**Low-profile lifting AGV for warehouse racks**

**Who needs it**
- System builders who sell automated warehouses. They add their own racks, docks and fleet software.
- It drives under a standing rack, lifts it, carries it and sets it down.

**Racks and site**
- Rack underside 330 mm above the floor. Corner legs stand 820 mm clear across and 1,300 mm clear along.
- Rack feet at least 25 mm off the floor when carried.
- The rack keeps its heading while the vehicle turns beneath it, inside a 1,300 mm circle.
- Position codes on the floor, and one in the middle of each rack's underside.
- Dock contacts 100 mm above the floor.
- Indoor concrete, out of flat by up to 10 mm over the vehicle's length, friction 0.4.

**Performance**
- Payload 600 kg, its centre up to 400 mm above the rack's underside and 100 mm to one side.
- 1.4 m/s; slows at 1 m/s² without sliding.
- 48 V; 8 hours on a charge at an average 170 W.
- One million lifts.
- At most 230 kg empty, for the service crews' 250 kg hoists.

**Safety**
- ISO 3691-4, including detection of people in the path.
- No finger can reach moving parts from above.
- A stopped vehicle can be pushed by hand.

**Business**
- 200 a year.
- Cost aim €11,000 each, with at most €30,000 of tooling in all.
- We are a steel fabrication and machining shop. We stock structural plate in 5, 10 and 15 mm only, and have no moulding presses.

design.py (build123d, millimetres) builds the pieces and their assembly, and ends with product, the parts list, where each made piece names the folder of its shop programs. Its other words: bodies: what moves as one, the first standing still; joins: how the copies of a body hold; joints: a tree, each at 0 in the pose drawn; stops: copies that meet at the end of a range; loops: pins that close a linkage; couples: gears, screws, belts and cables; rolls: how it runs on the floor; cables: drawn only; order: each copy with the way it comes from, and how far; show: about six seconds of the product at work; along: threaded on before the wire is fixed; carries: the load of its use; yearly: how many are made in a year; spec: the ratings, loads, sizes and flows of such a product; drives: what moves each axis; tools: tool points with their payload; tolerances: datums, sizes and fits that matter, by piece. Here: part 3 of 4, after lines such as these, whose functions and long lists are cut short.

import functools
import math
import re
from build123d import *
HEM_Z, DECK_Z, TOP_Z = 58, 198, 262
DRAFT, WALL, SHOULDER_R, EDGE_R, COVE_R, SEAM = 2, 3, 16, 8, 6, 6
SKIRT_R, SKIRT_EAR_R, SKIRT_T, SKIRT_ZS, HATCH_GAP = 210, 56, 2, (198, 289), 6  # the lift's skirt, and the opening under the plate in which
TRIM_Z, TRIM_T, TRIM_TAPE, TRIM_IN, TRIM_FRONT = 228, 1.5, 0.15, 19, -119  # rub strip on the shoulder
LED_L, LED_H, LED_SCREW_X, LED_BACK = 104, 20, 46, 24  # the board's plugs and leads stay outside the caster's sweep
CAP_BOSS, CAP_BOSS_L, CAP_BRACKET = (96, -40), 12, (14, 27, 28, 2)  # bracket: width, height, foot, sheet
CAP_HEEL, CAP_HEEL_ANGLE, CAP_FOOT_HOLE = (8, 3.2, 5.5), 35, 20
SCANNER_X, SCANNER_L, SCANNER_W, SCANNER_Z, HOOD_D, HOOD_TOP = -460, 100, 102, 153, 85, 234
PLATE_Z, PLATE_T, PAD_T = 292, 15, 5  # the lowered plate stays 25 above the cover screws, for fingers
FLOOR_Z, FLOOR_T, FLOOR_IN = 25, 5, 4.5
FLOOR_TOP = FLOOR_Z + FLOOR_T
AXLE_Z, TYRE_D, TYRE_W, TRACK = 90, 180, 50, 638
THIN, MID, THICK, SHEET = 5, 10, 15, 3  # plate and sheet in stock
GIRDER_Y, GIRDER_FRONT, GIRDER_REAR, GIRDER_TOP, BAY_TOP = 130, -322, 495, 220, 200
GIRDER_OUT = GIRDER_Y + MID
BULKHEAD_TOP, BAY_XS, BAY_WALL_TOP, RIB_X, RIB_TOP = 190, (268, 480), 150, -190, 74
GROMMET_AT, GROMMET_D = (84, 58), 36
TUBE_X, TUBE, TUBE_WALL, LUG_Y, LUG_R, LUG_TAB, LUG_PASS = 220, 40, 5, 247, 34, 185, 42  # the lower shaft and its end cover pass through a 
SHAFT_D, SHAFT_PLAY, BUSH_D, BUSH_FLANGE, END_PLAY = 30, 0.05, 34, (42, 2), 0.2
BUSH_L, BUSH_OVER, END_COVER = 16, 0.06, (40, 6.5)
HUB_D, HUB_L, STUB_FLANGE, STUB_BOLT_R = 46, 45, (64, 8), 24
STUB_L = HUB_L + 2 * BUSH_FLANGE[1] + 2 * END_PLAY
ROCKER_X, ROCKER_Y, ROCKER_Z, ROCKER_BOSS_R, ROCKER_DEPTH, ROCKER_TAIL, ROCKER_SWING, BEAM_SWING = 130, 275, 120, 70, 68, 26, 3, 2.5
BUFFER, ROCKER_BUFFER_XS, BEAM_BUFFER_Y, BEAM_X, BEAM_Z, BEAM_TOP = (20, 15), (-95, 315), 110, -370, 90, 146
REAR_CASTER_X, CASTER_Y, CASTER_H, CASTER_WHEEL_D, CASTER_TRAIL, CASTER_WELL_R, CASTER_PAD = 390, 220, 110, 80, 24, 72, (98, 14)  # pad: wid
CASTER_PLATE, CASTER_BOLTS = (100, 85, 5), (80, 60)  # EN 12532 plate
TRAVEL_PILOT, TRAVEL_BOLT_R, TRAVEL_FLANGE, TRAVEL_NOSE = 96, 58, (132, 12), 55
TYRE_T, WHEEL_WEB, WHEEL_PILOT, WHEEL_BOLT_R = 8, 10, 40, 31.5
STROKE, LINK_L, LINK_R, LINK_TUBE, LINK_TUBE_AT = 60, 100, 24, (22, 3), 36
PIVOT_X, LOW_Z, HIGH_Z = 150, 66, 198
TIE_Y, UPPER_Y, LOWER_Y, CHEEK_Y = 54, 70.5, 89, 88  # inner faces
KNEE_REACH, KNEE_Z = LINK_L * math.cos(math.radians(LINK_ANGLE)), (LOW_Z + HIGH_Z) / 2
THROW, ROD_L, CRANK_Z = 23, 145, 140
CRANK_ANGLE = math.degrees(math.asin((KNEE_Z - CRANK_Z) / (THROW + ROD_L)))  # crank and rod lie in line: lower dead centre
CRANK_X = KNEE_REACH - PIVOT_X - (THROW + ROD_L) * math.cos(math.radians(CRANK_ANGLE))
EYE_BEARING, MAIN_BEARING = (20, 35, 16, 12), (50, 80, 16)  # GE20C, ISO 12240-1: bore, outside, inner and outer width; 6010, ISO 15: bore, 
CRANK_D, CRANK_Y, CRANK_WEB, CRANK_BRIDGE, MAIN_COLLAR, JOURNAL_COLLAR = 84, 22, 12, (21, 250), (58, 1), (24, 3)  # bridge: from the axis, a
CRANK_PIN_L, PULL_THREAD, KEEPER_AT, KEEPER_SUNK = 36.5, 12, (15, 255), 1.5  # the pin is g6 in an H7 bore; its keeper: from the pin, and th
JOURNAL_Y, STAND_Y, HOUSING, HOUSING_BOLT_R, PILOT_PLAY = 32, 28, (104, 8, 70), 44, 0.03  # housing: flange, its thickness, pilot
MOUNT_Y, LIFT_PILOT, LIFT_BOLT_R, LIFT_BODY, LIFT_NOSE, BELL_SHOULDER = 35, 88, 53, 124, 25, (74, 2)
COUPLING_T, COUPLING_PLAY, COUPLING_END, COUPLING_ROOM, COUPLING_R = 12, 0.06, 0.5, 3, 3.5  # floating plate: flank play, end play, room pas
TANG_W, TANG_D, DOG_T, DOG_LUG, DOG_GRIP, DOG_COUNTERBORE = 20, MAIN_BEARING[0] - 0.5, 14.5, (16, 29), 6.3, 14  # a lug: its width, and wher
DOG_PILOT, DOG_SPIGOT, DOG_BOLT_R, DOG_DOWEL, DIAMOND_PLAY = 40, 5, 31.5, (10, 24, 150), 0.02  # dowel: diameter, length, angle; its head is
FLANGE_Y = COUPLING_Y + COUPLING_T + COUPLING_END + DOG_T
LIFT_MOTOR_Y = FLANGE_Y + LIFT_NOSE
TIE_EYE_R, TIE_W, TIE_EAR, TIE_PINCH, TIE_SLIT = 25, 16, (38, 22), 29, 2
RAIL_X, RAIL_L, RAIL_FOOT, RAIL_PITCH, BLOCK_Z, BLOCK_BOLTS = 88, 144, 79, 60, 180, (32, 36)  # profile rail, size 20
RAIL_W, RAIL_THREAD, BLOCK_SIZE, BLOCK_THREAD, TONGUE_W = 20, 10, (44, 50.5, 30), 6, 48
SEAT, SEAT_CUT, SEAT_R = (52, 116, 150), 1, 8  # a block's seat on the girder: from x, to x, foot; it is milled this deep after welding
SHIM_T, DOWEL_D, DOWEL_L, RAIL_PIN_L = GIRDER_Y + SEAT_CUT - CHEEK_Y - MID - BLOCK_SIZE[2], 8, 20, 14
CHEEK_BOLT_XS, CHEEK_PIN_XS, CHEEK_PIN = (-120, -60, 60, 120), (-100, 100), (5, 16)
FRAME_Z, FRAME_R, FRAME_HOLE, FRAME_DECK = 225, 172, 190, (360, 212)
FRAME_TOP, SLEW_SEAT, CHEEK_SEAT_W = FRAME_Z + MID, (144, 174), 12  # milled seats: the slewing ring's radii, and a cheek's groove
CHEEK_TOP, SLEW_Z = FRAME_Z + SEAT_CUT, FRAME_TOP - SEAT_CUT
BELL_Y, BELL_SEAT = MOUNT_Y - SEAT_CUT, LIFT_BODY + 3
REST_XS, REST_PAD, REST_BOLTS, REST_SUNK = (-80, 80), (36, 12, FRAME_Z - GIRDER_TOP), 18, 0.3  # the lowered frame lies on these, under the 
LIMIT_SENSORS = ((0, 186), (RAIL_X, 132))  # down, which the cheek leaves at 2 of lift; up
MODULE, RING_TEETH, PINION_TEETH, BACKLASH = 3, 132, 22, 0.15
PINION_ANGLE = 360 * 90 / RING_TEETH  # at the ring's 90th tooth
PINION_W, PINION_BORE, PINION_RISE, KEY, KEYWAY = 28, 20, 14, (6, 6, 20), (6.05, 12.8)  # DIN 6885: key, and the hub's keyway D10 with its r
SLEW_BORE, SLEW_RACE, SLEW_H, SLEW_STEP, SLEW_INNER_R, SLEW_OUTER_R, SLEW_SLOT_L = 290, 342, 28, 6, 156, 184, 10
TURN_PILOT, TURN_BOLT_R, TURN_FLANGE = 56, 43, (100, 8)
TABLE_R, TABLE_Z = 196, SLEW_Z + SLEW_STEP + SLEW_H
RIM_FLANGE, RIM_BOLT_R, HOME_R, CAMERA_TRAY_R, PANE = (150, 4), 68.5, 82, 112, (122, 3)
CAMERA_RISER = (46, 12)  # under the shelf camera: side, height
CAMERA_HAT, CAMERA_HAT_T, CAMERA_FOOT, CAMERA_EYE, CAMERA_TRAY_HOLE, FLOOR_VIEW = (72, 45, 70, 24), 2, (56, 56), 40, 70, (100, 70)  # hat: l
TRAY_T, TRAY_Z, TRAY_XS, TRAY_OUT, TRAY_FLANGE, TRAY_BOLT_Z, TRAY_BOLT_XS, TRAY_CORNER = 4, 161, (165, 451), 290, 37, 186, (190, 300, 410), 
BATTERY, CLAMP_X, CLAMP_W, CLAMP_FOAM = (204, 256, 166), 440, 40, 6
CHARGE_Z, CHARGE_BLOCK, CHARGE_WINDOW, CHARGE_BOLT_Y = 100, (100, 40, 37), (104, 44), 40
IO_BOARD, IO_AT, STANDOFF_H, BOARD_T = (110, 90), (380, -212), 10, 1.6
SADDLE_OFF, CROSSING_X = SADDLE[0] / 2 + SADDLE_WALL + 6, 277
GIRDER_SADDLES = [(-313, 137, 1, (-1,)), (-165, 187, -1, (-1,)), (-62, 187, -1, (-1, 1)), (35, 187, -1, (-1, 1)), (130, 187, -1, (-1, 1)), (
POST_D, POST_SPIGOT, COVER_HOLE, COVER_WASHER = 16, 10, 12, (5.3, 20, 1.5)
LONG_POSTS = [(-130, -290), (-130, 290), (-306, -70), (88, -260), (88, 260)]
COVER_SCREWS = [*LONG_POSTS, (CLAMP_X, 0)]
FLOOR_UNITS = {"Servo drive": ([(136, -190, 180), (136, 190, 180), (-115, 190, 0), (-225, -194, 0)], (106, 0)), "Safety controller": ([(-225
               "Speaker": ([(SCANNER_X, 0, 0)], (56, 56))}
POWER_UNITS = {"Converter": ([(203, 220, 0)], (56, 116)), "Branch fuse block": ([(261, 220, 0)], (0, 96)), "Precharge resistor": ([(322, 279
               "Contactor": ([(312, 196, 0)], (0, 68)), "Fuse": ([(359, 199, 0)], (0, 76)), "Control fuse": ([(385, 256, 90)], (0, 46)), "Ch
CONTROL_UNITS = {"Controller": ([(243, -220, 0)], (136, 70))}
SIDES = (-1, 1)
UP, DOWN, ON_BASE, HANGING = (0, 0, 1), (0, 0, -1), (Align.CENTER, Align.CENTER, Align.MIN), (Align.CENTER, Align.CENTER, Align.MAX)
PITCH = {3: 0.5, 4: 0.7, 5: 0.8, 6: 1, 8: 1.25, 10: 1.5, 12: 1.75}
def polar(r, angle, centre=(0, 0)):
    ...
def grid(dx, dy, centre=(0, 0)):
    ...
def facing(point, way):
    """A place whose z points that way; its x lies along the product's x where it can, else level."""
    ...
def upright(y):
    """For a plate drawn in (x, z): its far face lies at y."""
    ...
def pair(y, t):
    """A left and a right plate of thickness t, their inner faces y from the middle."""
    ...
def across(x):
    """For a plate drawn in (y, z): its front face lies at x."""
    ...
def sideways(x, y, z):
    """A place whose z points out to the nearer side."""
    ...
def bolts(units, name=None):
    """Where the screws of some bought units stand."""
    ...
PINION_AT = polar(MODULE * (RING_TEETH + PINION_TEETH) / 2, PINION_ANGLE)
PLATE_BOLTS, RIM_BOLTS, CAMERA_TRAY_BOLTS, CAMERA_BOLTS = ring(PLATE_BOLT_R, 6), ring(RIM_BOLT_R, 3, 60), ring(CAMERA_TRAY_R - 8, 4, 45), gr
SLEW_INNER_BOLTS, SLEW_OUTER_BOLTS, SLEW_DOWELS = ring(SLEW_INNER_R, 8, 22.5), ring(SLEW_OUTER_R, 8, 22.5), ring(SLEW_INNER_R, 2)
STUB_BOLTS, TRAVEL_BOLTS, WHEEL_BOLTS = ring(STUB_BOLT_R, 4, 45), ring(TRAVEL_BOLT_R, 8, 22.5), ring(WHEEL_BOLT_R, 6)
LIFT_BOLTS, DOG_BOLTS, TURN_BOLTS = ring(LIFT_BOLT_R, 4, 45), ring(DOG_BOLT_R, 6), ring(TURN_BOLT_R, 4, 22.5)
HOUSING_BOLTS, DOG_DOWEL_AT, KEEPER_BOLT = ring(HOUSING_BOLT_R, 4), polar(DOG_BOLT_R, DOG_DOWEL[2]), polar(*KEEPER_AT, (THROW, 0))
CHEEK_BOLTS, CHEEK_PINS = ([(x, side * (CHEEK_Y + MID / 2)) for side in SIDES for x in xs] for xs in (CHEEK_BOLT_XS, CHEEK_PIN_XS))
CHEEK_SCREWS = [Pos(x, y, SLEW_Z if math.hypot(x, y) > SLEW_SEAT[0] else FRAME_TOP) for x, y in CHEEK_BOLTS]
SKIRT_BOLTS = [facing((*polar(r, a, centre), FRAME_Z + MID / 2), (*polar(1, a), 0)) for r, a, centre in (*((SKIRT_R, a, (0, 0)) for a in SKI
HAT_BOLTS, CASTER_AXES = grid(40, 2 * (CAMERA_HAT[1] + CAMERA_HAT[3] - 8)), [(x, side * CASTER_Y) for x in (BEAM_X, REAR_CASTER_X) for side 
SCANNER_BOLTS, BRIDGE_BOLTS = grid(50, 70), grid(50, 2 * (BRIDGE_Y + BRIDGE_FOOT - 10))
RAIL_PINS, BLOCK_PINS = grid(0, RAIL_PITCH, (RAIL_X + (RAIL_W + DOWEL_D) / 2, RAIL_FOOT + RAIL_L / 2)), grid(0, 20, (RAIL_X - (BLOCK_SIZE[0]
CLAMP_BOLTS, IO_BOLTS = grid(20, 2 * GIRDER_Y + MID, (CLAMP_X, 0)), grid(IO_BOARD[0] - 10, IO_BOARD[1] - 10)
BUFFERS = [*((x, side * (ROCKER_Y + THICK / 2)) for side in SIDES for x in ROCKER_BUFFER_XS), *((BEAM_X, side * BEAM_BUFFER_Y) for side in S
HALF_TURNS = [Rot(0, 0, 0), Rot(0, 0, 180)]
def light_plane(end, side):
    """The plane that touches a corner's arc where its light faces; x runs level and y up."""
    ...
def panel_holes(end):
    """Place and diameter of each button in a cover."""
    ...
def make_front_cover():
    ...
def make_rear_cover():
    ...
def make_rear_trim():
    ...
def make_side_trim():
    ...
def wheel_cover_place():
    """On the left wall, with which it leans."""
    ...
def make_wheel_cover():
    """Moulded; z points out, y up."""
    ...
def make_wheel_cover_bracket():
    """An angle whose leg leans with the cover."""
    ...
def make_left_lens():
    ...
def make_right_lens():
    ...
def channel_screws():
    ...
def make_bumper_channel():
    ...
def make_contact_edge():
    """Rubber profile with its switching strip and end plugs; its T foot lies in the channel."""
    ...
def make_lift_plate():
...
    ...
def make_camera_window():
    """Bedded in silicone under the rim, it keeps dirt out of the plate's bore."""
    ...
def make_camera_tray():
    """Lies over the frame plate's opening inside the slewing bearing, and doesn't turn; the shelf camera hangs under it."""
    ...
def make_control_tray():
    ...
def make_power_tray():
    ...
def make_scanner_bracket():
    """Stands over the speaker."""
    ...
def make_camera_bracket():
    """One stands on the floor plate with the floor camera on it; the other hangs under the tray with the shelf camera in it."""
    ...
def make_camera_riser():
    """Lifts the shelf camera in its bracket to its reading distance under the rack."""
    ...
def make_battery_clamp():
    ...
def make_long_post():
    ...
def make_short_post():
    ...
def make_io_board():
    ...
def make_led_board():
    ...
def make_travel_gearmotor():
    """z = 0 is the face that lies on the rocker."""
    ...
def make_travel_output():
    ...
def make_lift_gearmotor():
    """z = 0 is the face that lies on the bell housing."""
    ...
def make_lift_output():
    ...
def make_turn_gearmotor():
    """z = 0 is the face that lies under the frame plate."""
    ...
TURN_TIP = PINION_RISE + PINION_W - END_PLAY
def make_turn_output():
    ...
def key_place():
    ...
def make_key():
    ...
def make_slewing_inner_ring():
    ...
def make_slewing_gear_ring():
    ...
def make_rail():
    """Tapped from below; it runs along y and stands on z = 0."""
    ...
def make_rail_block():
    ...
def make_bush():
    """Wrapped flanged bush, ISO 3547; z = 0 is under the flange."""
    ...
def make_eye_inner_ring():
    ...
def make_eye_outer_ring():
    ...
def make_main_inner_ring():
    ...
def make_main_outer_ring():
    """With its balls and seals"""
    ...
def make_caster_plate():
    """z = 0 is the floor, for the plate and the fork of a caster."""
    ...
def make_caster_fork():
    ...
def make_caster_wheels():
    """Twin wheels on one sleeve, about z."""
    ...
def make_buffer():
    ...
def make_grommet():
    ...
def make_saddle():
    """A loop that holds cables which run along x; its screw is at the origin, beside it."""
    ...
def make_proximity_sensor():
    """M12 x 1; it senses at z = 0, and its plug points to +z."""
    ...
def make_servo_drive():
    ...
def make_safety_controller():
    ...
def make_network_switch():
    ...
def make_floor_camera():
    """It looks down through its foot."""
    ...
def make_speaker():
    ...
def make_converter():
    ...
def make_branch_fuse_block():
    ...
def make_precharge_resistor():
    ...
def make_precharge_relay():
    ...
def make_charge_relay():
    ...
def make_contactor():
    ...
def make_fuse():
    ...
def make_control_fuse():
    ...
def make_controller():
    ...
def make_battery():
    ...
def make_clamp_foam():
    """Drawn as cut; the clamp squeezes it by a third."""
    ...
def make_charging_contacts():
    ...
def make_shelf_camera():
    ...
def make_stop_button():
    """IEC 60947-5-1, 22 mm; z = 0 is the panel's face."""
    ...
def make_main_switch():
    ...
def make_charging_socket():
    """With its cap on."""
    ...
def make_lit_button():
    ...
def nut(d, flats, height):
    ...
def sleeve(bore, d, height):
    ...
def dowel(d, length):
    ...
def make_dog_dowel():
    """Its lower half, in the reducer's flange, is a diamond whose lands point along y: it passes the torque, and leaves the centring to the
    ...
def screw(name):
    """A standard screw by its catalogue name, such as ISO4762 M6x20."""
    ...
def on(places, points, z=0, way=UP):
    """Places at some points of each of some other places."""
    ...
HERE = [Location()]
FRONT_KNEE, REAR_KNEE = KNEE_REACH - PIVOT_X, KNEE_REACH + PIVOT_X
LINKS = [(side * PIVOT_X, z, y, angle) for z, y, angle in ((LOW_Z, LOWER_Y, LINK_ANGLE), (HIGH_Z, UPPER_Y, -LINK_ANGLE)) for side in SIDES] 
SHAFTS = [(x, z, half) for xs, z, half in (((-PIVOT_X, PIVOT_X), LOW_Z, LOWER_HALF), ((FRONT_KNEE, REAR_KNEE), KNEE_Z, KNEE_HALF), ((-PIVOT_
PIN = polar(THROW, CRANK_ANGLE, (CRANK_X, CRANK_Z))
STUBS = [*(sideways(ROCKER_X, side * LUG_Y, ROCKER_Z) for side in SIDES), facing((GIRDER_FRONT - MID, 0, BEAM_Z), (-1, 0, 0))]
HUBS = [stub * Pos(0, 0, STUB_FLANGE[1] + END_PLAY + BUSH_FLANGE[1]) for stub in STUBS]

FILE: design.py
TRAVEL = [turn * sideways(0, -ROCKER_Y, AXLE_Z) for turn in HALF_TURNS]
WHEELS = [place * Pos(0, 0, TRAVEL_NOSE) for place in TRAVEL]
MOTORS = [place * Rot(0, 0, 90 * side) for place, side in zip(TRAVEL, SIDES)]  # their plugs point aft
CASTERS = [Pos(x, y, 0) for x, y in CASTER_AXES]
LIFT_MOTOR, BELL, MAIN = facing((CRANK_X, LIFT_MOTOR_Y, CRANK_Z), (0, -1, 0)), sideways(CRANK_X, BELL_Y, CRANK_Z), sideways(CRANK_X, CRANK_Y, CRANK_Z)
CRANK, DOG = (facing((CRANK_X, y, CRANK_Z), (0, -1, 0)) * Rot(0, 0, CRANK_ANGLE) for y in (CRANK_Y, FLANGE_Y))
HOUSING_AT = sideways(CRANK_X, -STAND_Y - MID, CRANK_Z)
TURN_MOTOR = Pos(*PINION_AT, FRAME_Z)
PINION = TURN_MOTOR * Rot(0, 0, PINION_ANGLE - 180 + 180 / PINION_TEETH)
RAILS = [sideways(RAIL_X, side * (CHEEK_Y + MID), RAIL_FOOT + RAIL_L / 2) for side in SIDES]
BLOCKS = [sideways(RAIL_X, side * (CHEEK_Y + MID), BLOCK_Z) for side in SIDES]
SENSORS = [sideways(LIMIT_SENSORS[0][0], -CHEEK_Y - MID - 2, LIMIT_SENSORS[0][1]), sideways(LIMIT_SENSORS[1][0], -CHEEK_Y - MID - 19.5, LIMIT_SENSORS[1][1]), facing((HOME_R, 0, TABLE_Z - 7), DOWN)]
LIGHTS = [turn * light_plane(-1, side).location * Pos(0, 0, -LED_BACK - BOARD_T) for turn in HALF_TURNS for side in SIDES]
CAPS = [turn * wheel_cover_place() for turn in HALF_TURNS]
PANEL = [place for end in SIDES for place, _ in panel_holes(end)]  # stop, reset, start; main switch, stop, brake release, charging socket
CHARGE = facing((BAY_XS[1] + THIN, 0, CHARGE_Z), (1, 0, 0))
TRAY_TOP, BATTERY_X, CAMERA_Z = TRAY_Z + TRAY_T, (BAY_XS[0] + THIN + BAY_XS[1]) / 2, FRAME_TOP + SHEET
HATS = [Pos(0, 0, FLOOR_TOP), facing((0, 0, FRAME_TOP), DOWN)]
FLOOR_CAMERA_Z, SHELF_CAMERA_Z = FLOOR_TOP + CAMERA_HAT[2], FRAME_TOP - CAMERA_HAT[2] + CAMERA_HAT_T + CAMERA_RISER[1]
SADDLES = [*(sideways(x, side * GIRDER_OUT, z) * Rot(0, 0, 180 * (way == side)) for x, z, way, sides in GIRDER_SADDLES for side in sides),
           *(Pos(CROSSING_X, side * (GIRDER_Y + MID / 2), BAY_TOP) * Rot(0, 0, 90) for side in SIDES)]

PLACES = {
    "Girder": pair(GIRDER_Y, MID), "Lug": pair(LUG_Y - THICK, THICK), "Bay wall": [across(x) for x in BAY_XS],
    "Rocker": pair(ROCKER_Y, THICK), "Pivot hub": HUBS, "Stub axle": STUBS,
    "Caster pad": [place * Pos(0, 0, CASTER_H) * Rot(0, 0, 180 * (place.position.Y < 0)) for place in CASTERS],
    "Gusset": [Pos(REAR_CASTER_X, side * ROCKER_Y, CASTER_H + MID) * Rot(0, 0, -90 * side) * upright(MID / 2) for side in SIDES],
    "Buffer": on(HERE, BUFFERS, FLOOR_TOP),
    "Caster wheels": [place * facing((CASTER_TRAIL, 0, CASTER_WHEEL_D / 2), (0, 1, 0)) for place in CASTERS],
    "Link plate": [place * Pos(x, z) * Rot(0, 0, angle) for x, z, y, angle in LINKS for place in pair(y, THICK)],
    "Lower link tube": [upright(0) * Pos(*polar(LINK_TUBE_AT, angle, (x, z))) for x, z, _, angle in LINKS[:2]],
    "Upper link tube": [upright(0) * Pos(*polar(LINK_TUBE_AT, angle, (x, z))) for x, z, _, angle in LINKS[2:]],
    "Bush": [*(sideways(u, side * (y + THICK), v) for x, z, y, angle in LINKS for side in SIDES for u, v in ((x, z), polar(LINK_L, angle, (x, z)))),
             facing((FRONT_KNEE, THICK / 2, KNEE_Z), (0, 1, 0)), *(hub * facing((0, 0, z), way) for hub in HUBS for z, way in ((0, DOWN), (HUB_L, UP)))],
    "Lower shaft": [upright(0) * Pos(x, z) for x, z, _ in SHAFTS[:2]], "Knee shaft": [upright(0) * Pos(x, z) for x, z, _ in SHAFTS[2:4]], "Upper shaft": [upright(0) * Pos(x, z) for x, z, _ in SHAFTS[4:]],
    "Spacer": [facing((x, side * GIRDER_Y, LOW_Z), (0, -side, 0)) for x, _, _ in SHAFTS[:2] for side in SIDES],
    "Tie rod": [place * Pos(KNEE_REACH, KNEE_Z) for place in pair(TIE_Y, THICK)], "Cheek": pair(CHEEK_Y, MID),
    "End cover": [*(sideways(x, side * half, z) for x, z, half in SHAFTS for side in SIDES), *(stub * Pos(0, 0, STUB_FLANGE[1] + STUB_L) for stub in STUBS),
                  TURN_MOTOR * Pos(0, 0, TURN_TIP + END_PLAY)],
    "Dowel": [*on(HERE, SLEW_DOWELS, FRAME_Z + 1), *(sideways(x, side * (GIRDER_OUT - DOWEL_L), z) for side in SIDES for x, z in BLOCK_PINS)],
    "Keeper washer": on([CRANK], [KEEPER_BOLT], CRANK_FACE - KEEPER_SUNK), "Rest pad": [Pos(x, side * (GIRDER_Y + MID / 2), GIRDER_TOP) for x in REST_XS for side in SIDES],

    "Cheek pin": on(HERE, CHEEK_PINS, CHEEK_TOP - CHEEK_PIN[1] / 2),
    "Camera bracket": HATS, "Saddle": SADDLES, "Grommet": [sideways(GROMMET_AT[0], side * GIRDER_Y, GROMMET_AT[1]) for side in SIDES],
    "Rail pin": [sideways(x, side * CHEEK_Y, z) for side in SIDES for x, z in RAIL_PINS], "Block shim": on(BLOCKS, [(0, 0)], BLOCK_SIZE[2]),
    "Proximity sensor": SENSORS, "Sensor nut": [*(sideways(x, -GIRDER_OUT, z) for x, z in LIMIT_SENSORS), Pos(HOME_R, 0, CAMERA_Z)],
    "Standoff": on([Pos(*IO_AT)], IO_BOLTS, TRAY_Z), "Long post": on(HERE, LONG_POSTS, FLOOR_TOP),
    "Side trim": [Pos((TRIM_FRONT - SEAM / 2) / 2, 0, 0) * turn for turn in HALF_TURNS],
    "Wheel cover bracket": cap_bracket_places(), "LED board": LIGHTS,
    "Stop button": [PANEL[0], PANEL[4]], "Panel nut": [PANEL[k] * facing((0, 0, -WALL - 0.12), DOWN) for k in (0, 3, 4, 5, 6)], "Button nut": [PANEL[k] * facing((0, 0, -WALL - 0.1), DOWN) for k in (1, 2)],
    "Cover washer": on(HERE, COVER_SCREWS, TOP_Z),
    **{name: [Pos(x, y, z) * Rot(0, 0, turn) for x, y, turn in centres] for units, z in ((FLOOR_UNITS, FLOOR_TOP), (POWER_UNITS, TRAY_TOP), (CONTROL_UNITS, TRAY_TOP)) for name, (centres, _) in units.items()},
}
SCREWS = {  # catalogue name and places
    "Stub screw, thread lock": ("ISO10642 M5x16", on(STUBS, STUB_BOLTS, STUB_FLANGE[1])),
    "End screw, thread lock": ("ISO10642 M8x20", on(PLACES["End cover"], [(0, 0)], END_COVER[1])),
    "Reducer screw": ("ISO4762 M8x25", on(TRAVEL, TRAVEL_BOLTS, -TRAVEL_FLANGE[1], DOWN)),
    "Wheel screw, thread lock": ("ISO4762 M6x20", on(WHEELS, WHEEL_BOLTS, WHEEL_WEB)),
    "Caster screw, thread lock": ("ISO4762 M8x14", on(CASTERS, grid(*CASTER_BOLTS), CASTER_H - CASTER_PLATE[2], DOWN)),
    "Lift motor screw, thread lock": ("ISO4762 M10x90", on([BELL], LIFT_BOLTS, SEAT_CUT - THICK, DOWN)),
    "Dog screw, thread lock": ("ISO4762 M8x20", on([DOG], DOG_BOLTS, DOG_GRIP)),  # class 12.9
    "Keeper screw, thread lock": ("ISO7380 M5x10", on(PLACES["Keeper washer"], [(0, 0)], COVER_WASHER[2])),
    "Rest screw, thread lock": ("ISO10642 M4x10", on(PLACES["Rest pad"], grid(REST_BOLTS, 0), REST_PAD[2] - REST_SUNK)),
    "Housing screw, thread lock": ("ISO4762 M8x20", on([HOUSING_AT], HOUSING_BOLTS, HOUSING[1])),
    "Cheek screw, thread lock": ("ISO10642 M5x20", CHEEK_SCREWS),
    "Pinch screw": ("ISO4762 M6x20", on(HERE, [(KNEE_REACH + x, y) for x, y in grid(2 * (PIVOT_X + TIE_PINCH), 2 * TIE_Y + THICK)], KNEE_Z - TIE_EAR[1] / 2, DOWN)),
    "Rail screw": ("ISO4762 M6x18", on(RAILS, [(0, k * RAIL_PITCH) for k in (-1, 0, 1)], -MID, DOWN)),
    "Block screw": ("ISO4762 M5x16", on(BLOCKS, grid(*BLOCK_BOLTS), GIRDER_OUT - SEAT_CUT - CHEEK_Y - MID)),
    "Turn motor screw": ("ISO4762 M6x16", on([TURN_MOTOR], TURN_BOLTS, -TURN_FLANGE[1], DOWN)),
    "Skirt screw, thread lock": ("ISO7380 M4x10", on(SKIRT_BOLTS, [(0, 0)], SKIRT_T)),
    "Slewing screw": ("ISO4762 M8x25", on(HERE, SLEW_INNER_BOLTS, SLEW_Z + SLEW_H - 12)),
    "Ring screw": ("ISO10642 M8x35", on(HERE, SLEW_OUTER_BOLTS, PLATE_Z)),
    "Rim screw": ("ISO10642 M4x10", on(HERE, RIM_BOLTS, PLATE_Z - 0.1)),
    "Plate screw": ("ISO10642 M6x25", on(HERE, PLATE_BOLTS, PLATE_Z + PLATE_T)),
    "Home screw, thread lock": ("ISO4762 M5x8", on(HERE, [(HOME_R, 0)], TABLE_Z, DOWN)),
    "Camera tray screw, thread lock": ("ISO4762 M5x12", on(HERE, CAMERA_TRAY_BOLTS, CAMERA_Z)),
    "Camera screw": ("ISO4762 M3x20", on(HERE, CAMERA_BOLTS, SHELF_CAMERA_Z - CAMERA_RISER[1] - CAMERA_HAT_T, DOWN)),
    "Hat screw, thread lock": ("ISO4762 M4x8", on(HATS, HAT_BOLTS, CAMERA_HAT_T) + on(HERE, grid(*CAMERA_FOOT), FLOOR_CAMERA_Z + 4)),
    "Saddle screw": ("ISO4762 M4x8", on(SADDLES, [(0, 0)], 4)),
    "Floor unit screw": ("ISO4762 M4x8", on(HERE, bolts(FLOOR_UNITS), FLOOR_TOP + 4)),
    "Tray unit screw": ("ISO4762 M4x8", on(HERE, bolts(POWER_UNITS) + bolts(CONTROL_UNITS), TRAY_TOP + 4)),
    "Board screw": ("ISO4762 M3x8", on(PLACES["Standoff"], [(0, 0)], STANDOFF_H + BOARD_T)),
    "Tray screw, thread lock": ("ISO4017 M5x12", [sideways(x, side * (GIRDER_OUT + TRAY_T), TRAY_BOLT_Z) for side in SIDES for x in TRAY_BOLT_XS]),  # a ring spanner reaches them behind the units
    "Scanner screw, thread lock": ("ISO4762 M5x12", on([Pos(SCANNER_X, 0)], SCANNER_BOLTS, SCANNER_Z - SHEET, DOWN)),
    "Bracket screw, thread lock": ("ISO4762 M5x8", on([Pos(SCANNER_X, 0)], BRIDGE_BOLTS, FLOOR_TOP + SHEET)),
    "Clamp screw": ("ISO4762 M5x12", on(HERE, CLAMP_BOLTS, BAY_TOP + THIN)),
    "Contact screw": ("ISO4762 M5x12", on([CHARGE], grid(2 * CHARGE_BOLT_Y, 0), 7)),
    "Post screw": ("ISO7380 M5x16", on(HERE, LONG_POSTS, FLOOR_Z, DOWN)),
    "Short post screw": ("ISO10642 M5x16", on(HERE, [(CLAMP_X, 0)], BAY_TOP, DOWN)),
    "Cover screw": ("ISO4017 M5x12", on(HERE, COVER_SCREWS, TOP_Z + COVER_WASHER[2])),  # a ring spanner reaches them under the plate
    "Channel screw": ("ISO7380 M4x10", on(HALF_TURNS, channel_screws(), FLOOR_Z, DOWN)),
    "Foot screw": ("ISO4762 M4x8", on(PLACES["Wheel cover bracket"], [(0, CAP_FOOT_HOLE)], CAP_BRACKET[3])),
    "Wheel cover screw": ("TAPPING 2.9x9.5", on(CAPS, grid(2 * CAP_BOSS[0], 0, (0, CAP_BOSS[1])), -CAP_BOSS_L - CAP_BRACKET[3], DOWN)),
    "Light screw": ("TAPPING 2.9x9.5", on(LIGHTS, grid(2 * LED_SCREW_X, 0), 0, DOWN)),
}
PLACES.update({name: places for name, (_, places) in SCREWS.items()})


def copies(places, piece):
    return [place * piece for place in (PLACES[places] if isinstance(places, str) else places)]


def screws(name):
    return copies(name, screw(SCREWS[name][0]))


if __name__ == "__main__":
    assembly = Compound(children=[
        Pos(0, 0, FLOOR_Z) * make_floor(),  # Floor-1
        *copies("Girder", make_girder()),  # Girder
        across(GIRDER_FRONT - MID) * make_bulkhead(),  # Bulkhead-1
        *copies("Bay wall", make_bay_wall()),  # Bay wall
        across(RIB_X) * make_rib(),  # Rib-1
        upright(MOUNT_Y) * make_motor_mount(),  # Motor mount-1
        upright(-STAND_Y) * make_bearing_stand(),  # Bearing stand-1
        Pos(TUBE_X, 0, FLOOR_TOP + TUBE / 2) * make_cross_tube(),  # Cross tube-1
        *copies("Lug", make_lug()),  # Lug
        *copies("Stub axle", make_stub_axle()),  # Stub axle
        *copies("Buffer", make_buffer()),  # Buffer
        *copies("Rocker", make_rocker()),  # Rocker
        across(BEAM_X - THICK / 2) * make_front_beam(),  # Front beam-1
        *copies("Pivot hub", make_pivot_hub()),  # Pivot hub
        *copies("Caster pad", make_caster_pad()),  # Caster pad
        *copies("Gusset", make_gusset()),  # Gusset
        *copies(CASTERS, make_caster_plate()),  # Caster plate
        *copies(CASTERS, make_caster_fork()),  # Caster fork
        *copies("Caster wheels", make_caster_wheels()),  # Caster wheels
        *copies(MOTORS, make_travel_gearmotor()),  # Travel gearmotor
        *copies(TRAVEL, make_travel_output()),  # Travel output flange
        *copies(WHEELS, make_wheel_core()),  # Wheel core
        *copies(WHEELS, make_tyre()),  # Tyre
        *copies("Link plate", make_link_plate()),  # Link plate
        *copies("Lower link tube", make_lower_link_tube()),  # Lower link tube
        *copies("Upper link tube", make_upper_link_tube()),  # Upper link tube
        *copies("Bush", make_bush()),  # Bush
        *copies("Lower shaft", make_lower_shaft()),  # Lower shaft
        *copies("Knee shaft", make_knee_shaft()),  # Knee shaft
        *copies("Upper shaft", make_upper_shaft()),  # Upper shaft
        *copies("Spacer", make_spacer()),  # Spacer
        *copies("End cover", make_end_cover()),  # End cover
        *copies("Tie rod", make_tie_rod()),  # Tie rod
        upright(THICK / 2) * Pos(*PIN) * Rot(0, 0, CRANK_ANGLE) * make_connecting_rod(),  # Connecting rod-1
        upright(0) * Pos(*PIN) * make_eye_outer_ring(),  # Rod bearing outer ring-1
        upright(0) * Pos(*PIN) * make_eye_inner_ring(),  # Rod bearing inner ring-1
        CRANK * make_crank(),  # Crank-1
        CRANK * Pos(THROW, 0, CRANK_FACE - PIN_DEPTH + END_PLAY) * make_crank_pin(),  # Crank pin-1
        *copies("Keeper washer", sleeve(*COVER_WASHER)),  # Keeper washer
        BELL * make_bell_housing(),  # Bell housing-1
        MAIN * make_main_outer_ring(),  # Main bearing outer ring-1
        MAIN * make_main_inner_ring(),  # Main bearing inner ring-1
        DOG * Pos(0, 0, DOG_T + COUPLING_END) * make_coupling_plate(),  # Coupling plate-1
        DOG * make_drive_dog(),  # Drive dog-1
        DOG * Pos(*DOG_DOWEL_AT, -DOG_DOWEL[1] / 2) * Rot(0, 0, DOG_DOWEL[2]) * make_dog_dowel(),  # Dog dowel-1
        HOUSING_AT * make_bearing_housing(),  # Bearing housing-1
        sideways(CRANK_X, -JOURNAL_Y, CRANK_Z) * make_eye_outer_ring(),  # Crank bearing outer ring-1
        sideways(CRANK_X, -JOURNAL_Y, CRANK_Z) * make_eye_inner_ring(),  # Crank bearing inner ring-1
        LIFT_MOTOR * make_lift_gearmotor(),  # Lift gearmotor-1
        LIFT_MOTOR * Rot(0, 0, CRANK_ANGLE) * make_lift_output(),  # Lift output flange-1
        Pos(0, 0, FRAME_Z) * make_frame_plate(),  # Frame plate-1
        *copies("Rest pad", make_rest_pad()),  # Rest pad
        *copies("Cheek", make_cheek()),  # Cheek
        *copies("Cheek pin", dowel(*CHEEK_PIN)),  # Cheek pin
        *copies(RAILS, make_rail()),  # Guide rail
        *copies(BLOCKS, make_rail_block()),  # Guide block
        TURN_MOTOR * make_turn_gearmotor(),  # Turn gearmotor-1
        PINION * make_turn_output(),  # Turn output shaft-1
        PINION * key_place() * make_key(),  # Key-1
        PINION * Pos(0, 0, PINION_RISE) * make_pinion(),  # Pinion-1
        Location() * make_skirt(),  # Skirt-1
        Pos(0, 0, SLEW_Z) * make_slewing_inner_ring(),  # Slewing inner ring-1
        Pos(0, 0, SLEW_Z) * make_slewing_gear_ring(),  # Slewing gear ring-1
        *copies("Dowel", dowel(DOWEL_D, DOWEL_L)),  # Dowel
        *copies("Rail pin", dowel(DOWEL_D, RAIL_PIN_L)),  # Rail pin
        *copies("Block shim", make_block_shim()),  # Block shim
        Pos(0, 0, FRAME_TOP) * make_camera_tray(),  # Camera tray-1
        *copies("Camera bracket", make_camera_bracket()),  # Camera bracket
        Pos(0, 0, SHELF_CAMERA_Z - CAMERA_RISER[1]) * make_camera_riser(),  # Camera riser-1
        Pos(0, 0, SHELF_CAMERA_Z) * make_shelf_camera(),  # Shelf camera-1
        Pos(0, 0, PLATE_Z - RIM_FLANGE[1] - PANE[1] - 0.5) * make_camera_window(),  # Camera window-1
        Pos(0, 0, TABLE_Z) * make_turntable_ring(),  # Turntable ring-1
        Pos(0, 0, PLATE_Z - RIM_FLANGE[1]) * make_rim(),  # Rim-1
        Pos(0, 0, PLATE_Z) * make_lift_plate(),  # Lift plate-1
        Pos(0, 0, PLATE_Z + PLATE_T) * make_plate_pad(),  # Plate pad-1
        *copies("Proximity sensor", make_proximity_sensor()),  # Proximity sensor
        *copies("Sensor nut", nut(12, 18, 6)),  # Sensor nut
        *copies("Servo drive", make_servo_drive()),  # Servo drive
        *copies("Safety controller", make_safety_controller()),  # Safety controller
        *copies("Network switch", make_network_switch()),  # Network switch
        Pos(0, 0, FLOOR_CAMERA_Z) * make_floor_camera(),  # Floor camera-1
        *copies("Speaker", make_speaker()),  # Speaker
        Pos(0, 0, TRAY_Z) * make_power_tray(),  # Power tray-1
        *copies("Converter", make_converter()),  # Converter
        *copies("Branch fuse block", make_branch_fuse_block()),  # Branch fuse block
        *copies("Precharge resistor", make_precharge_resistor()),  # Precharge resistor
        *copies("Precharge relay", make_precharge_relay()),  # Precharge relay
        *copies("Charge fuse", make_fuse()),  # Charge fuse
        *copies("Charge relay", make_charge_relay()),  # Charge relay
        *copies("Contactor", make_contactor()),  # Contactor
        *copies("Fuse", make_fuse()),  # Fuse
        *copies("Control fuse", make_control_fuse()),  # Control fuse
        Pos(0, 0, TRAY_Z) * make_control_tray(),  # Control tray-1
        *copies("Controller", make_controller()),  # Controller
        *copies("Standoff", sleeve(3, 4.2, STANDOFF_H)),  # Standoff
        Pos(*IO_AT, TRAY_Z + STANDOFF_H) * make_io_board(),  # IO board-1
        Pos(BATTERY_X, 0, FLOOR_TOP) * make_battery(),  # Battery-1
        Pos(CLAMP_X, 0, BAY_TOP - CLAMP_FOAM) * make_clamp_foam(),  # Clamp foam-1
        Pos(CLAMP_X, 0, BAY_TOP) * make_battery_clamp(),  # Battery clamp-1
        CHARGE * make_charging_contacts(),  # Charging contacts-1
        Pos(SCANNER_X, 0, FLOOR_TOP) * make_scanner_bracket(),  # Scanner bracket-1
        Pos(SCANNER_X, 0, SCANNER_Z) * make_scanner(),  # Laser scanner-1
        *copies(HALF_TURNS, make_bumper_channel()),  # Bumper channel
        *copies(HALF_TURNS, make_contact_edge()),  # Contact edge
        *copies("Long post", make_long_post()),  # Long post
        Pos(CLAMP_X, 0, BAY_TOP + THIN) * make_short_post(),  # Short post-1
        Location() * make_front_cover(),  # Front cover-1
        Location() * make_rear_cover(),  # Rear cover-1
        Location() * make_rear_trim(),  # Rear trim-1
        *copies("Side trim", make_side_trim()),  # Side trim
        *copies(HALF_TURNS, make_left_lens()),  # Left lens
        *copies(HALF_TURNS, make_right_lens()),  # Right lens
        *copies("LED board", make_led_board()),  # LED board
        *copies("Stop button", make_stop_button()),  # Stop button
        PANEL[1] * make_lit_button(),  # Reset button-1
        PANEL[2] * make_lit_button(),  # Start button-1
        PANEL[3] * make_main_switch(),  # Main switch-1
        PANEL[5] * make_main_switch(),  # Brake release switch-1
        PANEL[6] * make_charging_socket(),  # Charging socket-1
        *copies("Panel nut", nut(22, 25, 3)),  # Panel nut
        *copies("Button nut", nut(19, 22, 3)),  # Button nut
        *copies(CAPS, make_wheel_cover()),  # Wheel cover
        *copies("Wheel cover bracket", make_wheel_cover_bracket()),  # Wheel cover bracket
        *copies("Saddle", make_saddle()),  # Saddle
        *copies("Grommet", make_grommet()),  # Grommet
        *copies("Cover washer", sleeve(*COVER_WASHER)),  # Cover washer
        *screws("Stub screw, thread lock"),  # Stub screw, thread lock
        *screws("End screw, thread lock"),  # End screw, thread lock
        *screws("Reducer screw"),  # Reducer screw
        *screws("Wheel screw, thread lock"),  # Wheel screw, thread lock
        *screws("Caster screw, thread lock"),  # Caster screw, thread lock
        *screws("Lift motor screw, thread lock"),  # Lift motor screw, thread lock
        *screws("Dog screw, thread lock"),  # Dog screw, thread lock
        *screws("Keeper screw, thread lock"),  # Keeper screw, thread lock
        *screws("Rest screw, thread lock"),  # Rest screw, thread lock
        *screws("Pinch screw"),  # Pinch screw
        *screws("Rail screw"),  # Rail screw
        *screws("Block screw"),  # Block screw
        *screws("Turn motor screw"),  # Turn motor screw
        *screws("Skirt screw, thread lock"),  # Skirt screw, thread lock
        *screws("Housing screw, thread lock"),  # Housing screw, thread lock
        *screws("Cheek screw, thread lock"),  # Cheek screw, thread lock
        *screws("Hat screw, thread lock"),  # Hat screw, thread lock
        *screws("Saddle screw"),  # Saddle screw
        *screws("Slewing screw"),  # Slewing screw
        *screws("Ring screw"),  # Ring screw
        *screws("Rim screw"),  # Rim screw
        *screws("Plate screw"),  # Plate screw
        *screws("Home screw, thread lock"),  # Home screw, thread lock
        *screws("Camera tray screw, thread lock"),  # Camera tray screw, thread lock
        *screws("Camera screw"),  # Camera screw
        *screws("Floor unit screw"),  # Floor unit screw
        *screws("Tray unit screw"),  # Tray unit screw
        *screws("Board screw"),  # Board screw
        *screws("Tray screw, thread lock"),  # Tray screw, thread lock
        *screws("Scanner screw, thread lock"),  # Scanner screw, thread lock
        *screws("Bracket screw, thread lock"),  # Bracket screw, thread lock
        *screws("Clamp screw"),  # Clamp screw
        *screws("Contact screw"),  # Contact screw
        *screws("Post screw"),  # Post screw
        *screws("Short post screw"),  # Short post screw
        *screws("Cover screw"),  # Cover screw
        *screws("Channel screw"),  # Channel screw
        *screws("Foot screw"),  # Foot screw
        *screws("Wheel cover screw"),  # Wheel cover screw
        *screws("Light screw"),  # Light screw
    ])


# ================================================================ the product
def n(name, *numbers):
    """Names of some copies of a piece, or of all that PLACES has."""
    return [f"{name}-{k}" for k in numbers or range(1, len(PLACES.get(name, HERE)) + 1)]


def run(first, count):
    return range(first, first + count)


def put(names, way=UP, travel=60):
    return [{"put": [names] if isinstance(names, str) else names, "from": list(way), "travel": travel}]


def fit(name, *numbers, travel=40):
    """Steps for pieces that come along their own z: one step for each way."""
    ways = {}
    for copy in n(name, *numbers):
        ways.setdefault(tuple(round(v, 5) + 0.0 for v in Plane(PLACES[name][int(copy.rpartition("-")[2]) - 1]).z_dir), []).append(copy)
    return [step for way, names in ways.items() for step in put(names, way, travel)]


def group(name, steps, way=UP, travel=250):
    return [{"group": name, "steps": steps}, *put(f"@{name}", way, travel)]


def capped(*numbers):
    return fit("End cover", *numbers) + fit("End screw, thread lock", *numbers)


def saddles(*numbers):
    return fit("Saddle", *numbers) + fit("Saddle screw", *numbers, travel=250)


def ends(*numbers):
    return n("End cover", *numbers) + n("End screw, thread lock", *numbers)


def unit_screws(units, name):
    every = bolts(units)
    return [every.index(p) + 1 for p in bolts(units, name)]


def floor_units(*names):
    return [step for name in names for step in fit(name, travel=220) + fit("Floor unit screw", *unit_screws(FLOOR_UNITS, name), travel=220)]


def made(material, finish, folder=None):
    return {"material": material, "finish": finish, **({"folder": folder} if folder else {})}


def bought(name, grams, finish, material="steel", threads=()):
    return {"bought": name, "grams": grams, "finish": finish, "material": material, **({"threads": list(threads)} if threads else {})}


def tapped(d, points, z0, z1, male=False, pitch=None):
    return [{"male": male, "d": d, "pitch": pitch or PITCH[d], "from": [x, y, z0], "to": [x, y, z1]} for x, y in points]


def hinge(name, parent, moves, at, axis, **words):
    return {"name": name, "type": "hinge", "on": parent, "moves": moves, "at": list(at), "axis": list(axis), **words}


def crank_swing():
    """How far the crank turns for the stroke."""
    rise = (HIGH_Z + STROKE - LOW_Z) / 2
    dx, dz = math.sqrt(LINK_L ** 2 - rise ** 2) - PIVOT_X - CRANK_X, LOW_Z + rise - CRANK_Z
    reach = math.hypot(dx, dz)
    return math.floor(math.degrees(math.acos((THROW ** 2 + reach ** 2 - ROD_L ** 2) / (2 * THROW * reach)) - math.atan2(dz, dx)) + CRANK_ANGLE)


LEFT, RIGHT, FORE, AFT, MIDDLE = (0, -1, 0), (0, 1, 0), (-1, 0, 0), (1, 0, 0), [(0, 0)]
HANDS = ((1, "left", LEFT, RIGHT), (2, "right", RIGHT, LEFT))
LINK_NAMES = ("lower front link", "lower rear link", "upper front link", "upper rear link")
LINK_TUBES = n("Lower link tube") + n("Upper link tube")
CASTER_NAMES = ("front left", "front right", "rear left", "rear right")
S355, AL, RED, COAT = "structural steel S355", "aluminium 6061-T6", "#d0123f paint", "dark grey paint"
TRAVEL_UNIT = "AGV wheel gearmotor, output 44 N m: servo 48 V 750 W 3000 rpm, planetary reducer 20:1, brake 4 N m, safety encoder 1024 lines"
LIFT_UNIT = "gearmotor, output 400 N m, output bearing 5 kN radial: servo 48 V 750 W 3000 rpm, planetary reducer 200:1, brake 4 N m, absolute encoder"
TURN_UNIT = "gearmotor, output 25 N m: servo 48 V 400 W 3000 rpm, strain wave reducer size 20, 50:1, brake 1.5 N m, absolute encoder"
SLEW_UNIT = "four-point slewing bearing 290 x 402 x 34, sealed, outer gear module 3, 132 teeth"
CASTER_UNIT = "twin-wheel swivel caster 80, polyurethane, 300 kg"
RAIL_UNIT = "profile rail guide size 20 (HGR20T rail, HGH20CA block)"
EYE_UNIT = "spherical plain bearing GE20C, PTFE lined"
MAIN_UNIT, WASHER = "ball bearing 6010-2RS, {} x {} x {}".format(*MAIN_BEARING), bought("large washer 5.3 x 20 x 1.5", 3.4, "blackened steel")

PIECES = {
    **{name: made(S355, COAT) for name in ("Floor", "Girder", "Bulkhead", "Bay wall", "Rib", "Motor mount", "Bearing stand", "Cross tube", "Lug", "Spacer", "Rocker", "Front beam", "Pivot hub", "Caster pad", "Gusset")},
    **{name: made(S355, "blackened steel") for name in ("Link plate", "Lower link tube", "Upper link tube", "Tie rod", "Connecting rod", "Frame plate", "Cheek", "Rest pad")},
    **{name: made("alloy steel 42CrMo4", "steel") for name in ("Stub axle", "Lower shaft", "Knee shaft", "Upper shaft", "Crank", "Crank pin", "Drive dog")},
    **{name: made("steel DC01", "zinc steel") for name in ("Power tray", "Control tray", "Scanner bracket", "Camera tray", "Camera bracket", "Wheel cover bracket")},
    **{name: made(AL, "aluminium") for name in ("Long post", "Short post", "Rim", "Bell housing", "Bearing housing", "Camera riser")},
    **{name: made("ABS", RED) for name in ("Front cover", "Rear cover")},
    **{name: made("ABS", "black plastic") for name in ("Rear trim", "Side trim", "Wheel cover")},

    **{name: made("resin", "#cfdcff plastic") for name in ("Left lens", "Right lens")},
    "End cover": made("free-cutting steel 11SMnPb30", "zinc steel"), "Battery clamp": made(S355, "zinc steel"), "Block shim": made("stainless steel 304", "steel"),
    "Wheel core": made("ductile iron", "black paint"), "Tyre": made("TPU", "#303030 rubber"), "Pinion": made("steel C45", "blackened steel"), "Coupling plate": made("wear steel 450 HB", "steel"),
    "Turntable ring": made(AL, "black paint"), "Lift plate": made(AL, "black paint"), "Plate pad": made("rubber NBR", "#5c5a63 rubber"),
    "Bumper channel": made("aluminium 6063-T6", "aluminium"), "Skirt": made("aluminium 5052-H32", "black paint"), "Camera window": made("acrylic", "clear"), "Clamp foam": made("foam", "black foam"),
    "IO board": made("FR4", "green"), "LED board": made("FR4", "white"),
    "Travel gearmotor": bought(TRAVEL_UNIT, 5000, "black paint"), "Travel output flange": bought(TRAVEL_UNIT, 1100, "steel", threads=tapped(6, WHEEL_BOLTS, TRAVEL_NOSE, TRAVEL_NOSE - 12)),
    "Lift gearmotor": bought(LIFT_UNIT, 7600, "black paint", threads=tapped(10, LIFT_BOLTS, 0, -20)),
    "Lift output flange": bought(LIFT_UNIT, 1400, "steel", threads=tapped(8, DOG_BOLTS, LIFT_NOSE, LIFT_NOSE - 16)),
    "Turn gearmotor": bought(TURN_UNIT, 2700, "black paint"), "Turn output shaft": bought(TURN_UNIT, 250, "steel", threads=tapped(8, MIDDLE, TURN_TIP, TURN_TIP - 18)),
    "Slewing inner ring": bought(SLEW_UNIT, 5400, "steel"), "Slewing gear ring": bought(SLEW_UNIT, 6400, "blackened steel", threads=tapped(8, SLEW_OUTER_BOLTS, SLEW_STEP + SLEW_H, SLEW_STEP + SLEW_H - 18)),
    "Caster plate": bought(CASTER_UNIT, 520, "zinc steel"), "Caster fork": bought(CASTER_UNIT, 420, "zinc steel"), "Caster wheels": bought(CASTER_UNIT, 400, "#b5482a plastic", "polyurethane"),
    "Guide rail": bought(RAIL_UNIT, 320, "steel", threads=tapped(6, [(0, k * RAIL_PITCH) for k in (-1, 0, 1)], 0, RAIL_THREAD)),
    "Guide block": bought(RAIL_UNIT, 300, "steel", threads=tapped(5, grid(*BLOCK_BOLTS), BLOCK_SIZE[2], BLOCK_SIZE[2] - BLOCK_THREAD)),
    **{f"{use} bearing {ring} ring": bought(EYE_UNIT, grams, "steel") for use in ("Rod", "Crank") for ring, grams in (("inner", 30), ("outer", 35))},
    "Main bearing inner ring": bought(MAIN_UNIT, 90, "steel"), "Main bearing outer ring": bought(MAIN_UNIT, 170, "steel"),
    "Dog dowel": bought("hardened straight locating pin {} m6 x {}, diamond head".format(*DOG_DOWEL), 13, "steel"),
    "Cheek pin": {"bought": "ISO2338 {}x{}".format(*CHEEK_PIN)},
    "Bush": bought("flanged plain bush 30 x 34 x 16, ISO 3547, bronze with PTFE", 30, "bronze", "bronze"),
    "Key": bought("parallel key DIN 6885 A 6 x 6 x 20", 5, "steel"), "Dowel": {"bought": f"ISO2338 {DOWEL_D}x{DOWEL_L}"}, "Rail pin": {"bought": f"ISO2338 {DOWEL_D}x{RAIL_PIN_L}"},
    "Buffer": bought("rubber buffer 20 x 15 with M6 stud, cut to 5 mm", 12, "black rubber", "rubber", tapped(6, MIDDLE, 0, -FLOOR_T, True)),
    "Grommet": bought("rubber grommet 30 x 36 for 10 mm plate", 6, "black rubber", "rubber"),
    "Saddle": bought("screw-on cable saddle 32 x 26, nylon", 4, "white plastic", "PA6"),
    "Contact edge": bought("safety contact edge, EPDM profile with 8k2 switching strip and end plugs", 620, "black rubber", "rubber EPDM"),
    "Laser scanner": bought("safety laser scanner 24 V 4 W, 275 degrees, 8 switched field sets, Ethernet", 670, "black plastic", "aluminium", tapped(5, SCANNER_BOLTS, 0, 12)),
    "Shelf camera": bought("code reading camera 24 V 3 W with ring light, reads at 100 mm, IP67", 130, "black paint", "aluminium", tapped(3, CAMERA_BOLTS, 0, 8)),
    "Floor camera": bought("code reading camera 24 V 3 W with ring light and gyro, reads at 100 mm, IP67", 180, "black paint", "aluminium"),
    "Proximity sensor": bought("inductive proximity sensor M12, flush, range 4 mm, 24 V, PNP", 25, "nickel", "brass", tapped(12, MIDDLE, 1, 46, True, 1)), "Sensor nut": {"bought": "ISO4035 M12x1"},
    "Servo drive": bought("servo drive 48 V 20 A, 60 A peak, CANopen, 24 V logic supply, with brake output, encoder output and safe torque off", 330, "#2b3440 paint", "aluminium"),
    "Safety controller": bought("safety controller 24 V 6 W, PL d, with speed monitor for two encoders, timed outputs and inputs for stop buttons, 8k2 edges and scanner", 380, "yellow plastic", "PC"),
    "Network switch": bought("Ethernet switch, 5 ports that feed the cameras, 24 V 10 W", 180, "#2b3440 paint", "aluminium"), "Speaker": bought("voice alarm speaker 24 V 5 W", 140, "black plastic", "ABS"),
    "Converter": bought("DC converter 48 V to 24 V 150 W", 420, "aluminium", "aluminium"), "Branch fuse block": bought("fuse block 100 A with minus bar and four blade fuses 25 A 58 V", 160, "grey plastic", "PA6"),
    "Precharge resistor": bought("resistor 100 ohm 50 W in an aluminium case", 35, "brass", "aluminium"), "Precharge relay": bought("relay 60 V DC 5 A, coil 24 V", 35, "black plastic", "PA6"),
    "Charge relay": bought("DC relay 60 V 60 A, coil 24 V", 140, "black plastic", "PA6"), "Charge fuse": bought("fuse 50 A 58 V in its holder", 70, "black plastic", "PA6"),
    "Contactor": bought("DC contactor 100 A, coil 24 V", 350, "black plastic", "PA6"),
    "Fuse": bought("fuse 80 A 58 V in its holder", 70, "black plastic", "PA6"), "Control fuse": bought("blade fuse 5 A 58 V in its holder", 15, "black plastic", "PA6"),
    "Controller": bought("navigation controller 24 V 15 W with CAN, Ethernet and Wi-Fi", 750, "aluminium", "aluminium"),
    "Battery": bought("battery pack LiFePO4 48 V 30 Ah with protection board (BMS) and thermistors", 14000, "#24456e paint"),
    "Charging contacts": bought("charging contact block 58 V 40 A with pilot contact", 220, "copper", "PA6"),
    "Stop button": bought("emergency stop button 22 mm, two NC contacts", 45, "red plastic", "PA6", tapped(22, MIDDLE, 0, -14, True, 1)),
    "Main switch": bought("rotary main switch 22 mm, 60 V 6 A", 40, "black plastic", "PA6", tapped(22, MIDDLE, 0, -14, True, 1)),
    "Brake release switch": bought("key switch 22 mm, 24 V 3 A, one NO and two NC contacts", 50, "black plastic", "PA6", tapped(22, MIDDLE, 0, -14, True, 1)),
    "Charging socket": bought("touch-proof panel socket 22 mm with cap, two poles, 58 V 30 A", 30, "black plastic", "PA6", tapped(22, MIDDLE, 0, -14, True, 1)),
    "Reset button": bought("lit push button 19 mm, amber, 24 V, two contacts", 22, "#ffb020 plastic", "stainless steel", tapped(19, MIDDLE, 0, -14, True, 1)),
    "Start button": bought("lit push button 19 mm, blue, 24 V", 22, "#cfdcff plastic", "stainless steel", tapped(19, MIDDLE, 0, -14, True, 1)),
    "Panel nut": bought("panel nut M22 x 1", 4, "nickel", "brass", tapped(22, MIDDLE, 0, 3, pitch=1)), "Button nut": bought("panel nut M19 x 1", 3, "nickel", "brass", tapped(19, MIDDLE, 0, 3, pitch=1)),
    "Standoff": {"bought": f"STANDOFF M3x{STANDOFF_H}"}, "Cover washer": WASHER, "Keeper washer": WASHER,
    **{name: {"bought": kind} for name, (kind, _) in SCREWS.items()},
}
for name, piece in PIECES.items():
    if "bought" not in piece:
        piece["folder"] = name.lower().replace(" ", "_")


def caster_copies(k):
    return n("Caster pad", k) + n("Caster plate", k) + n("Caster screw, thread lock", *run(4 * k - 3, 4))


BODIES = {
    "chassis": ["Floor-1"],
    **{f"{hand} rocker": [f"Rocker-{k}", f"Pivot hub-{k}", f"Gusset-{k}", f"Travel gearmotor-{k}", *n("Bush", *run(16 + 2 * k, 2)), *n("Reducer screw", *run(8 * k - 7, 8)), *caster_copies(k + 2)] for k, hand, _, _ in HANDS},
    **{f"{hand} wheel": [f"Travel output flange-{k}", f"Wheel core-{k}", f"Tyre-{k}", *n("Wheel screw, thread lock", *run(6 * k - 5, 6))] for k, hand, _, _ in HANDS},
    "front beam": ["Front beam-1", "Pivot hub-3", *n("Bush", 22, 23), *caster_copies(1), *caster_copies(2)],
    **{f"{name} fork": [f"Caster fork-{k}"] for k, name in enumerate(CASTER_NAMES, 1)},
    **{f"{name} caster wheel": [f"Caster wheels-{k}"] for k, name in enumerate(CASTER_NAMES, 1)},
    "crank": ["Crank-1", "Crank pin-1", "Keeper washer-1", "Keeper screw, thread lock-1", "Rod bearing inner ring-1", "Crank bearing inner ring-1", "Main bearing inner ring-1",
              "Coupling plate-1", "Drive dog-1", "Dog dowel-1", "Lift output flange-1", *n("Dog screw, thread lock")],
    "rod": ["Connecting rod-1", "Rod bearing outer ring-1", "Bush-17"],
    **{name: [*n("Link plate", 2 * k + 1, 2 * k + 2), LINK_TUBES[k], *n("Bush", *run(4 * k + 1, 4))] for k, name in enumerate(LINK_NAMES)},
    "knees": [*n("Tie rod"), *n("Knee shaft"), *n("Pinch screw"), *ends(5, 6, 7, 8)],
    "lift frame": ["Frame plate-1", *n("Cheek"), *n("Upper shaft"), *ends(9, 10, 11, 12), *n("Guide rail", 1, 2), *n("Rail screw"), "Turn gearmotor-1", *n("Turn motor screw"), "Slewing inner ring-1",
                   *n("Slewing screw"), *n("Dowel", 1, 2), *n("Rail pin"), *n("Cheek pin"), *n("Cheek screw, thread lock"), "Skirt-1", *n("Skirt screw, thread lock"),
                   "Camera tray-1", *n("Camera tray screw, thread lock"), "Camera bracket-2", "Camera riser-1", *n("Hat screw, thread lock", *run(5, 4)), "Shelf camera-1", *n("Camera screw"), "Proximity sensor-3", "Sensor nut-3"],
    "pinion": ["Pinion-1", "Turn output shaft-1", "Key-1", *ends(16)],
    "turntable": ["Slewing gear ring-1", "Turntable ring-1", *n("Ring screw"), "Home screw, thread lock-1", "Camera window-1", "Rim-1", *n("Rim screw"), "Lift plate-1", "Plate pad-1", *n("Plate screw")],
}

WELDS = [  # MAG fillets of 5; the battery's bay is welded from outside only, so that the pack stands flat
    *(("Floor-1", copy) for copy in (*n("Girder"), "Bulkhead-1", *n("Bay wall"), "Rib-1", "Motor mount-1", "Bearing stand-1", "Cross tube-1", *n("Lug"))),
    *((girder, copy) for girder in n("Girder") for copy in ("Bulkhead-1", *n("Bay wall"), "Rib-1", "Cross tube-1")),
    *((wall, copy) for wall in ("Motor mount-1", "Bearing stand-1") for copy in ("Bulkhead-1", "Rib-1")), *((lug, "Cross tube-1") for lug in n("Lug")),
    *((f"Girder-{k % 2 + 1}", f"Spacer-{k + 1}") for k in range(4)),
    *((a, b) for k in (1, 2) for a, b in ((f"Rocker-{k}", f"Pivot hub-{k}"), (f"Rocker-{k}", f"Caster pad-{k + 2}"), (f"Rocker-{k}", f"Gusset-{k}"), (f"Gusset-{k}", f"Caster pad-{k + 2}"), ("Front beam-1", f"Caster pad-{k}"))),
    ("Front beam-1", "Pivot hub-3"), *((f"Link plate-{k + 1}", LINK_TUBES[k // 2]) for k in range(8)),
]
JOINS = [
    *([a, b, "weld"] for a, b in WELDS),
    *([f"Bush-{k + 1}", f"Link plate-{k // 2 + 1}", "press"] for k in range(16)), ["Bush-17", "Connecting rod-1", "press"], *([f"Bush-{18 + k}", f"Pivot hub-{k // 2 + 1}", "press"] for k in range(6)),
    ["Rod bearing outer ring-1", "Connecting rod-1", "press"], ["Key-1", "Turn output shaft-1", "press"], *([pin, "Slewing inner ring-1", "press"] for pin in n("Dowel", 1, 2)),
    *([f"Dowel-{k + 3}", f"Girder-{k // 2 + 1}", "press"] for k in range(4)), *([f"Rail pin-{k + 1}", f"Cheek-{k // 2 + 1}", "press"] for k in range(4)),
    ["Dog dowel-1", "Drive dog-1", "press"], ["Crank bearing outer ring-1", "Bearing housing-1", "press"], ["Main bearing outer ring-1", "Bell housing-1", "press"], ["Main bearing inner ring-1", "Crank-1", "press"],
    *([f"Cheek pin-{k + 1}", f"Cheek-{k // 2 + 1}", "press"] for k in range(4)),
    *([rod, knee, "clamp"] for rod in n("Tie rod") for knee in n("Knee shaft")),
    *([f"Tyre-{k}", f"Wheel core-{k}", "overmould"] for k in (1, 2)), *([standoff, "Control tray-1", "press"] for standoff in n("Standoff")),
    *([f"Contact edge-{k}", f"Bumper channel-{k}", "snap"] for k in (1, 2)),
    *([f"Grommet-{k}", f"Girder-{k}", "snap"] for k in (1, 2)), ["Camera window-1", "Turntable ring-1", "glue"], ["Plate pad-1", "Lift plate-1", "glue"], ["Clamp foam-1", "Battery clamp-1", "glue"],
    ["Rear trim-1", "Rear cover-1", "glue"], *([strip, "Front cover-1", "glue"] for strip in n("Side trim")),  # double-sided acrylic tape
    *([f"{hand} lens-{k}", f"{end} cover-1", "glue"] for hand in ("Left", "Right") for k, end in ((1, "Front"), (2, "Rear"))),
]

JOINTS = [  # rockers and beam swing as the floor rises and falls under the wheels
    *(hinge(f"{hand} rocker", "chassis", f"{hand} rocker", (ROCKER_X, out[1] * (ROCKER_Y + THICK / 2), ROCKER_Z), RIGHT, range=[-ROCKER_SWING, ROCKER_SWING], holds_by="load") for _, hand, out, _ in HANDS),
    *(hinge(f"{hand} wheel", f"{hand} rocker", f"{hand} wheel", (0, out[1] * TRACK / 2, AXLE_Z), LEFT) for _, hand, out, _ in HANDS),
    hinge("front beam", "chassis", "front beam", (BEAM_X, 0, BEAM_Z), AFT, range=[-BEAM_SWING, BEAM_SWING], holds_by="load"),
    *(hinge(f"{name} swivel", parent, f"{name} fork", (*place.position,)[:2] + (CASTER_H - 17,), UP) for name, parent, place in zip(CASTER_NAMES, ("front beam", "front beam", "left rocker", "right rocker"), CASTERS)),
    *(hinge(f"{name} caster wheel", f"{name} fork", f"{name} caster wheel", place.position, LEFT) for name, place in zip(CASTER_NAMES, PLACES["Caster wheels"])),
    hinge("lift crank", "chassis", "crank", (CRANK_X, CRANK_Y + MAIN_BEARING[2] / 2, CRANK_Z), RIGHT, range=[0, crank_swing()]),
    hinge("crank pin", "crank", "rod", (PIN[0], 0, PIN[1]), RIGHT),
    *(hinge(name, "chassis", name, (x, 0, z), RIGHT) for name, (x, z, _, _) in zip(LINK_NAMES[:2], LINKS)),
    hinge("front knee", LINK_NAMES[0], "knees", (FRONT_KNEE, 0, KNEE_Z), RIGHT),
    *(hinge(name, "knees", name, (x, 0, KNEE_Z), RIGHT) for name, x in zip(LINK_NAMES[2:], (FRONT_KNEE, REAR_KNEE))),
    {"name": "lift", "type": "slide", "on": "chassis", "moves": "lift frame", "at": [RAIL_X, 0, BLOCK_Z], "axis": list(UP), "range": [0, STROKE]},  # the crank's upper dead centre lies 0.4 above the stroke
    hinge("turntable", "lift frame", "turntable", (0, 0, SLEW_Z + SLEW_H / 2), UP),
    hinge("pinion", "lift frame", "pinion", (*PINION_AT, FRAME_Z), UP),
]
LOOPS = [{"between": between, "at": [x, 0, z], "axis": list(RIGHT)} for between, x, z in (
    (["rod", "knees"], FRONT_KNEE, KNEE_Z), ([LINK_NAMES[1], "knees"], REAR_KNEE, KNEE_Z), ([LINK_NAMES[2], "lift frame"], -PIVOT_X, HIGH_Z), ([LINK_NAMES[3], "lift frame"], PIVOT_X, HIGH_Z))]
STOPS = [
    *({"joint": f"{hand} rocker", "at": at, "between": [f"Rocker-{k}", f"Buffer-{2 * k - (at < 0)}"]} for k, hand, _, _ in HANDS for at in (-ROCKER_SWING, ROCKER_SWING)),
    {"joint": "front beam", "at": BEAM_SWING, "between": ["Front beam-1", "Buffer-5"]}, {"joint": "front beam", "at": -BEAM_SWING, "between": ["Front beam-1", "Buffer-6"]},
    {"joint": "lift", "at": 0, "between": ["Frame plate-1", "Rest pad-1"]},
]


def link_steps(k):
    return put(LINK_TUBES[k]) + put(f"Link plate-{2 * k + 1}", LEFT) + put(f"Link plate-{2 * k + 2}", RIGHT) + fit("Bush", *run(4 * k + 1, 4))


def rocker_steps(k, out, inward):
    wheel = put(f"Wheel core-{k}") + [{"put": [f"Tyre-{k}"], "in_place": "poured"}]
    return (put(f"Rocker-{k}") + put(f"Pivot hub-{k}", out) + put(f"Caster pad-{k + 2}", inward) + put(f"Gusset-{k}") + fit("Bush", *run(16 + 2 * k, 2))
            + put([f"Travel gearmotor-{k}", f"Travel output flange-{k}"], inward, 90) + fit("Reducer screw", *run(8 * k - 7, 8))
            + group(f"wheel {k}", wheel, out, 60) + fit("Wheel screw, thread lock", *run(6 * k - 5, 6)))


def cover_steps(k, cover, inward):
    steps = put(cover)
    for hand, board in (("Left", 2 * k - 1), ("Right", 2 * k)):
        steps += put(f"{hand} lens-{k}", inward) + put(f"LED board-{board}", -Plane(LIGHTS[board - 1]).z_dir, 30) + fit("Light screw", 2 * board - 1, 2 * board, travel=20)
    return steps + fit("Stop button", k, travel=50)


LIFT_STEPS = (
    put("Frame plate-1") + put(n("Cheek"), DOWN) + fit("Cheek screw, thread lock") + fit("Cheek pin") + fit("Rail pin")
    + [step for k, _, out, _ in HANDS for step in put([f"Guide rail-{k}", f"Guide block-{k}"], out)] + fit("Rail screw", travel=25)
    + group(LINK_NAMES[2], link_steps(2), DOWN, 120) + group(LINK_NAMES[3], link_steps(3), DOWN, 120) + put(n("Upper shaft"), LEFT, 220) + capped(9, 10, 11, 12)
    + group("rod", put("Connecting rod-1") + fit("Bush", 17) + put(["Rod bearing outer ring-1", "Rod bearing inner ring-1"], LEFT), DOWN, 120) + put(n("Tie rod"), DOWN, 120)
    + group(LINK_NAMES[0], link_steps(0), DOWN, 150) + group(LINK_NAMES[1], link_steps(1), DOWN, 150) + put(n("Knee shaft"), LEFT, 230) + fit("Pinch screw", travel=120) + capped(5, 6, 7, 8)
    + put(["Turn gearmotor-1", "Turn output shaft-1"], DOWN) + fit("Turn motor screw", travel=200)
)
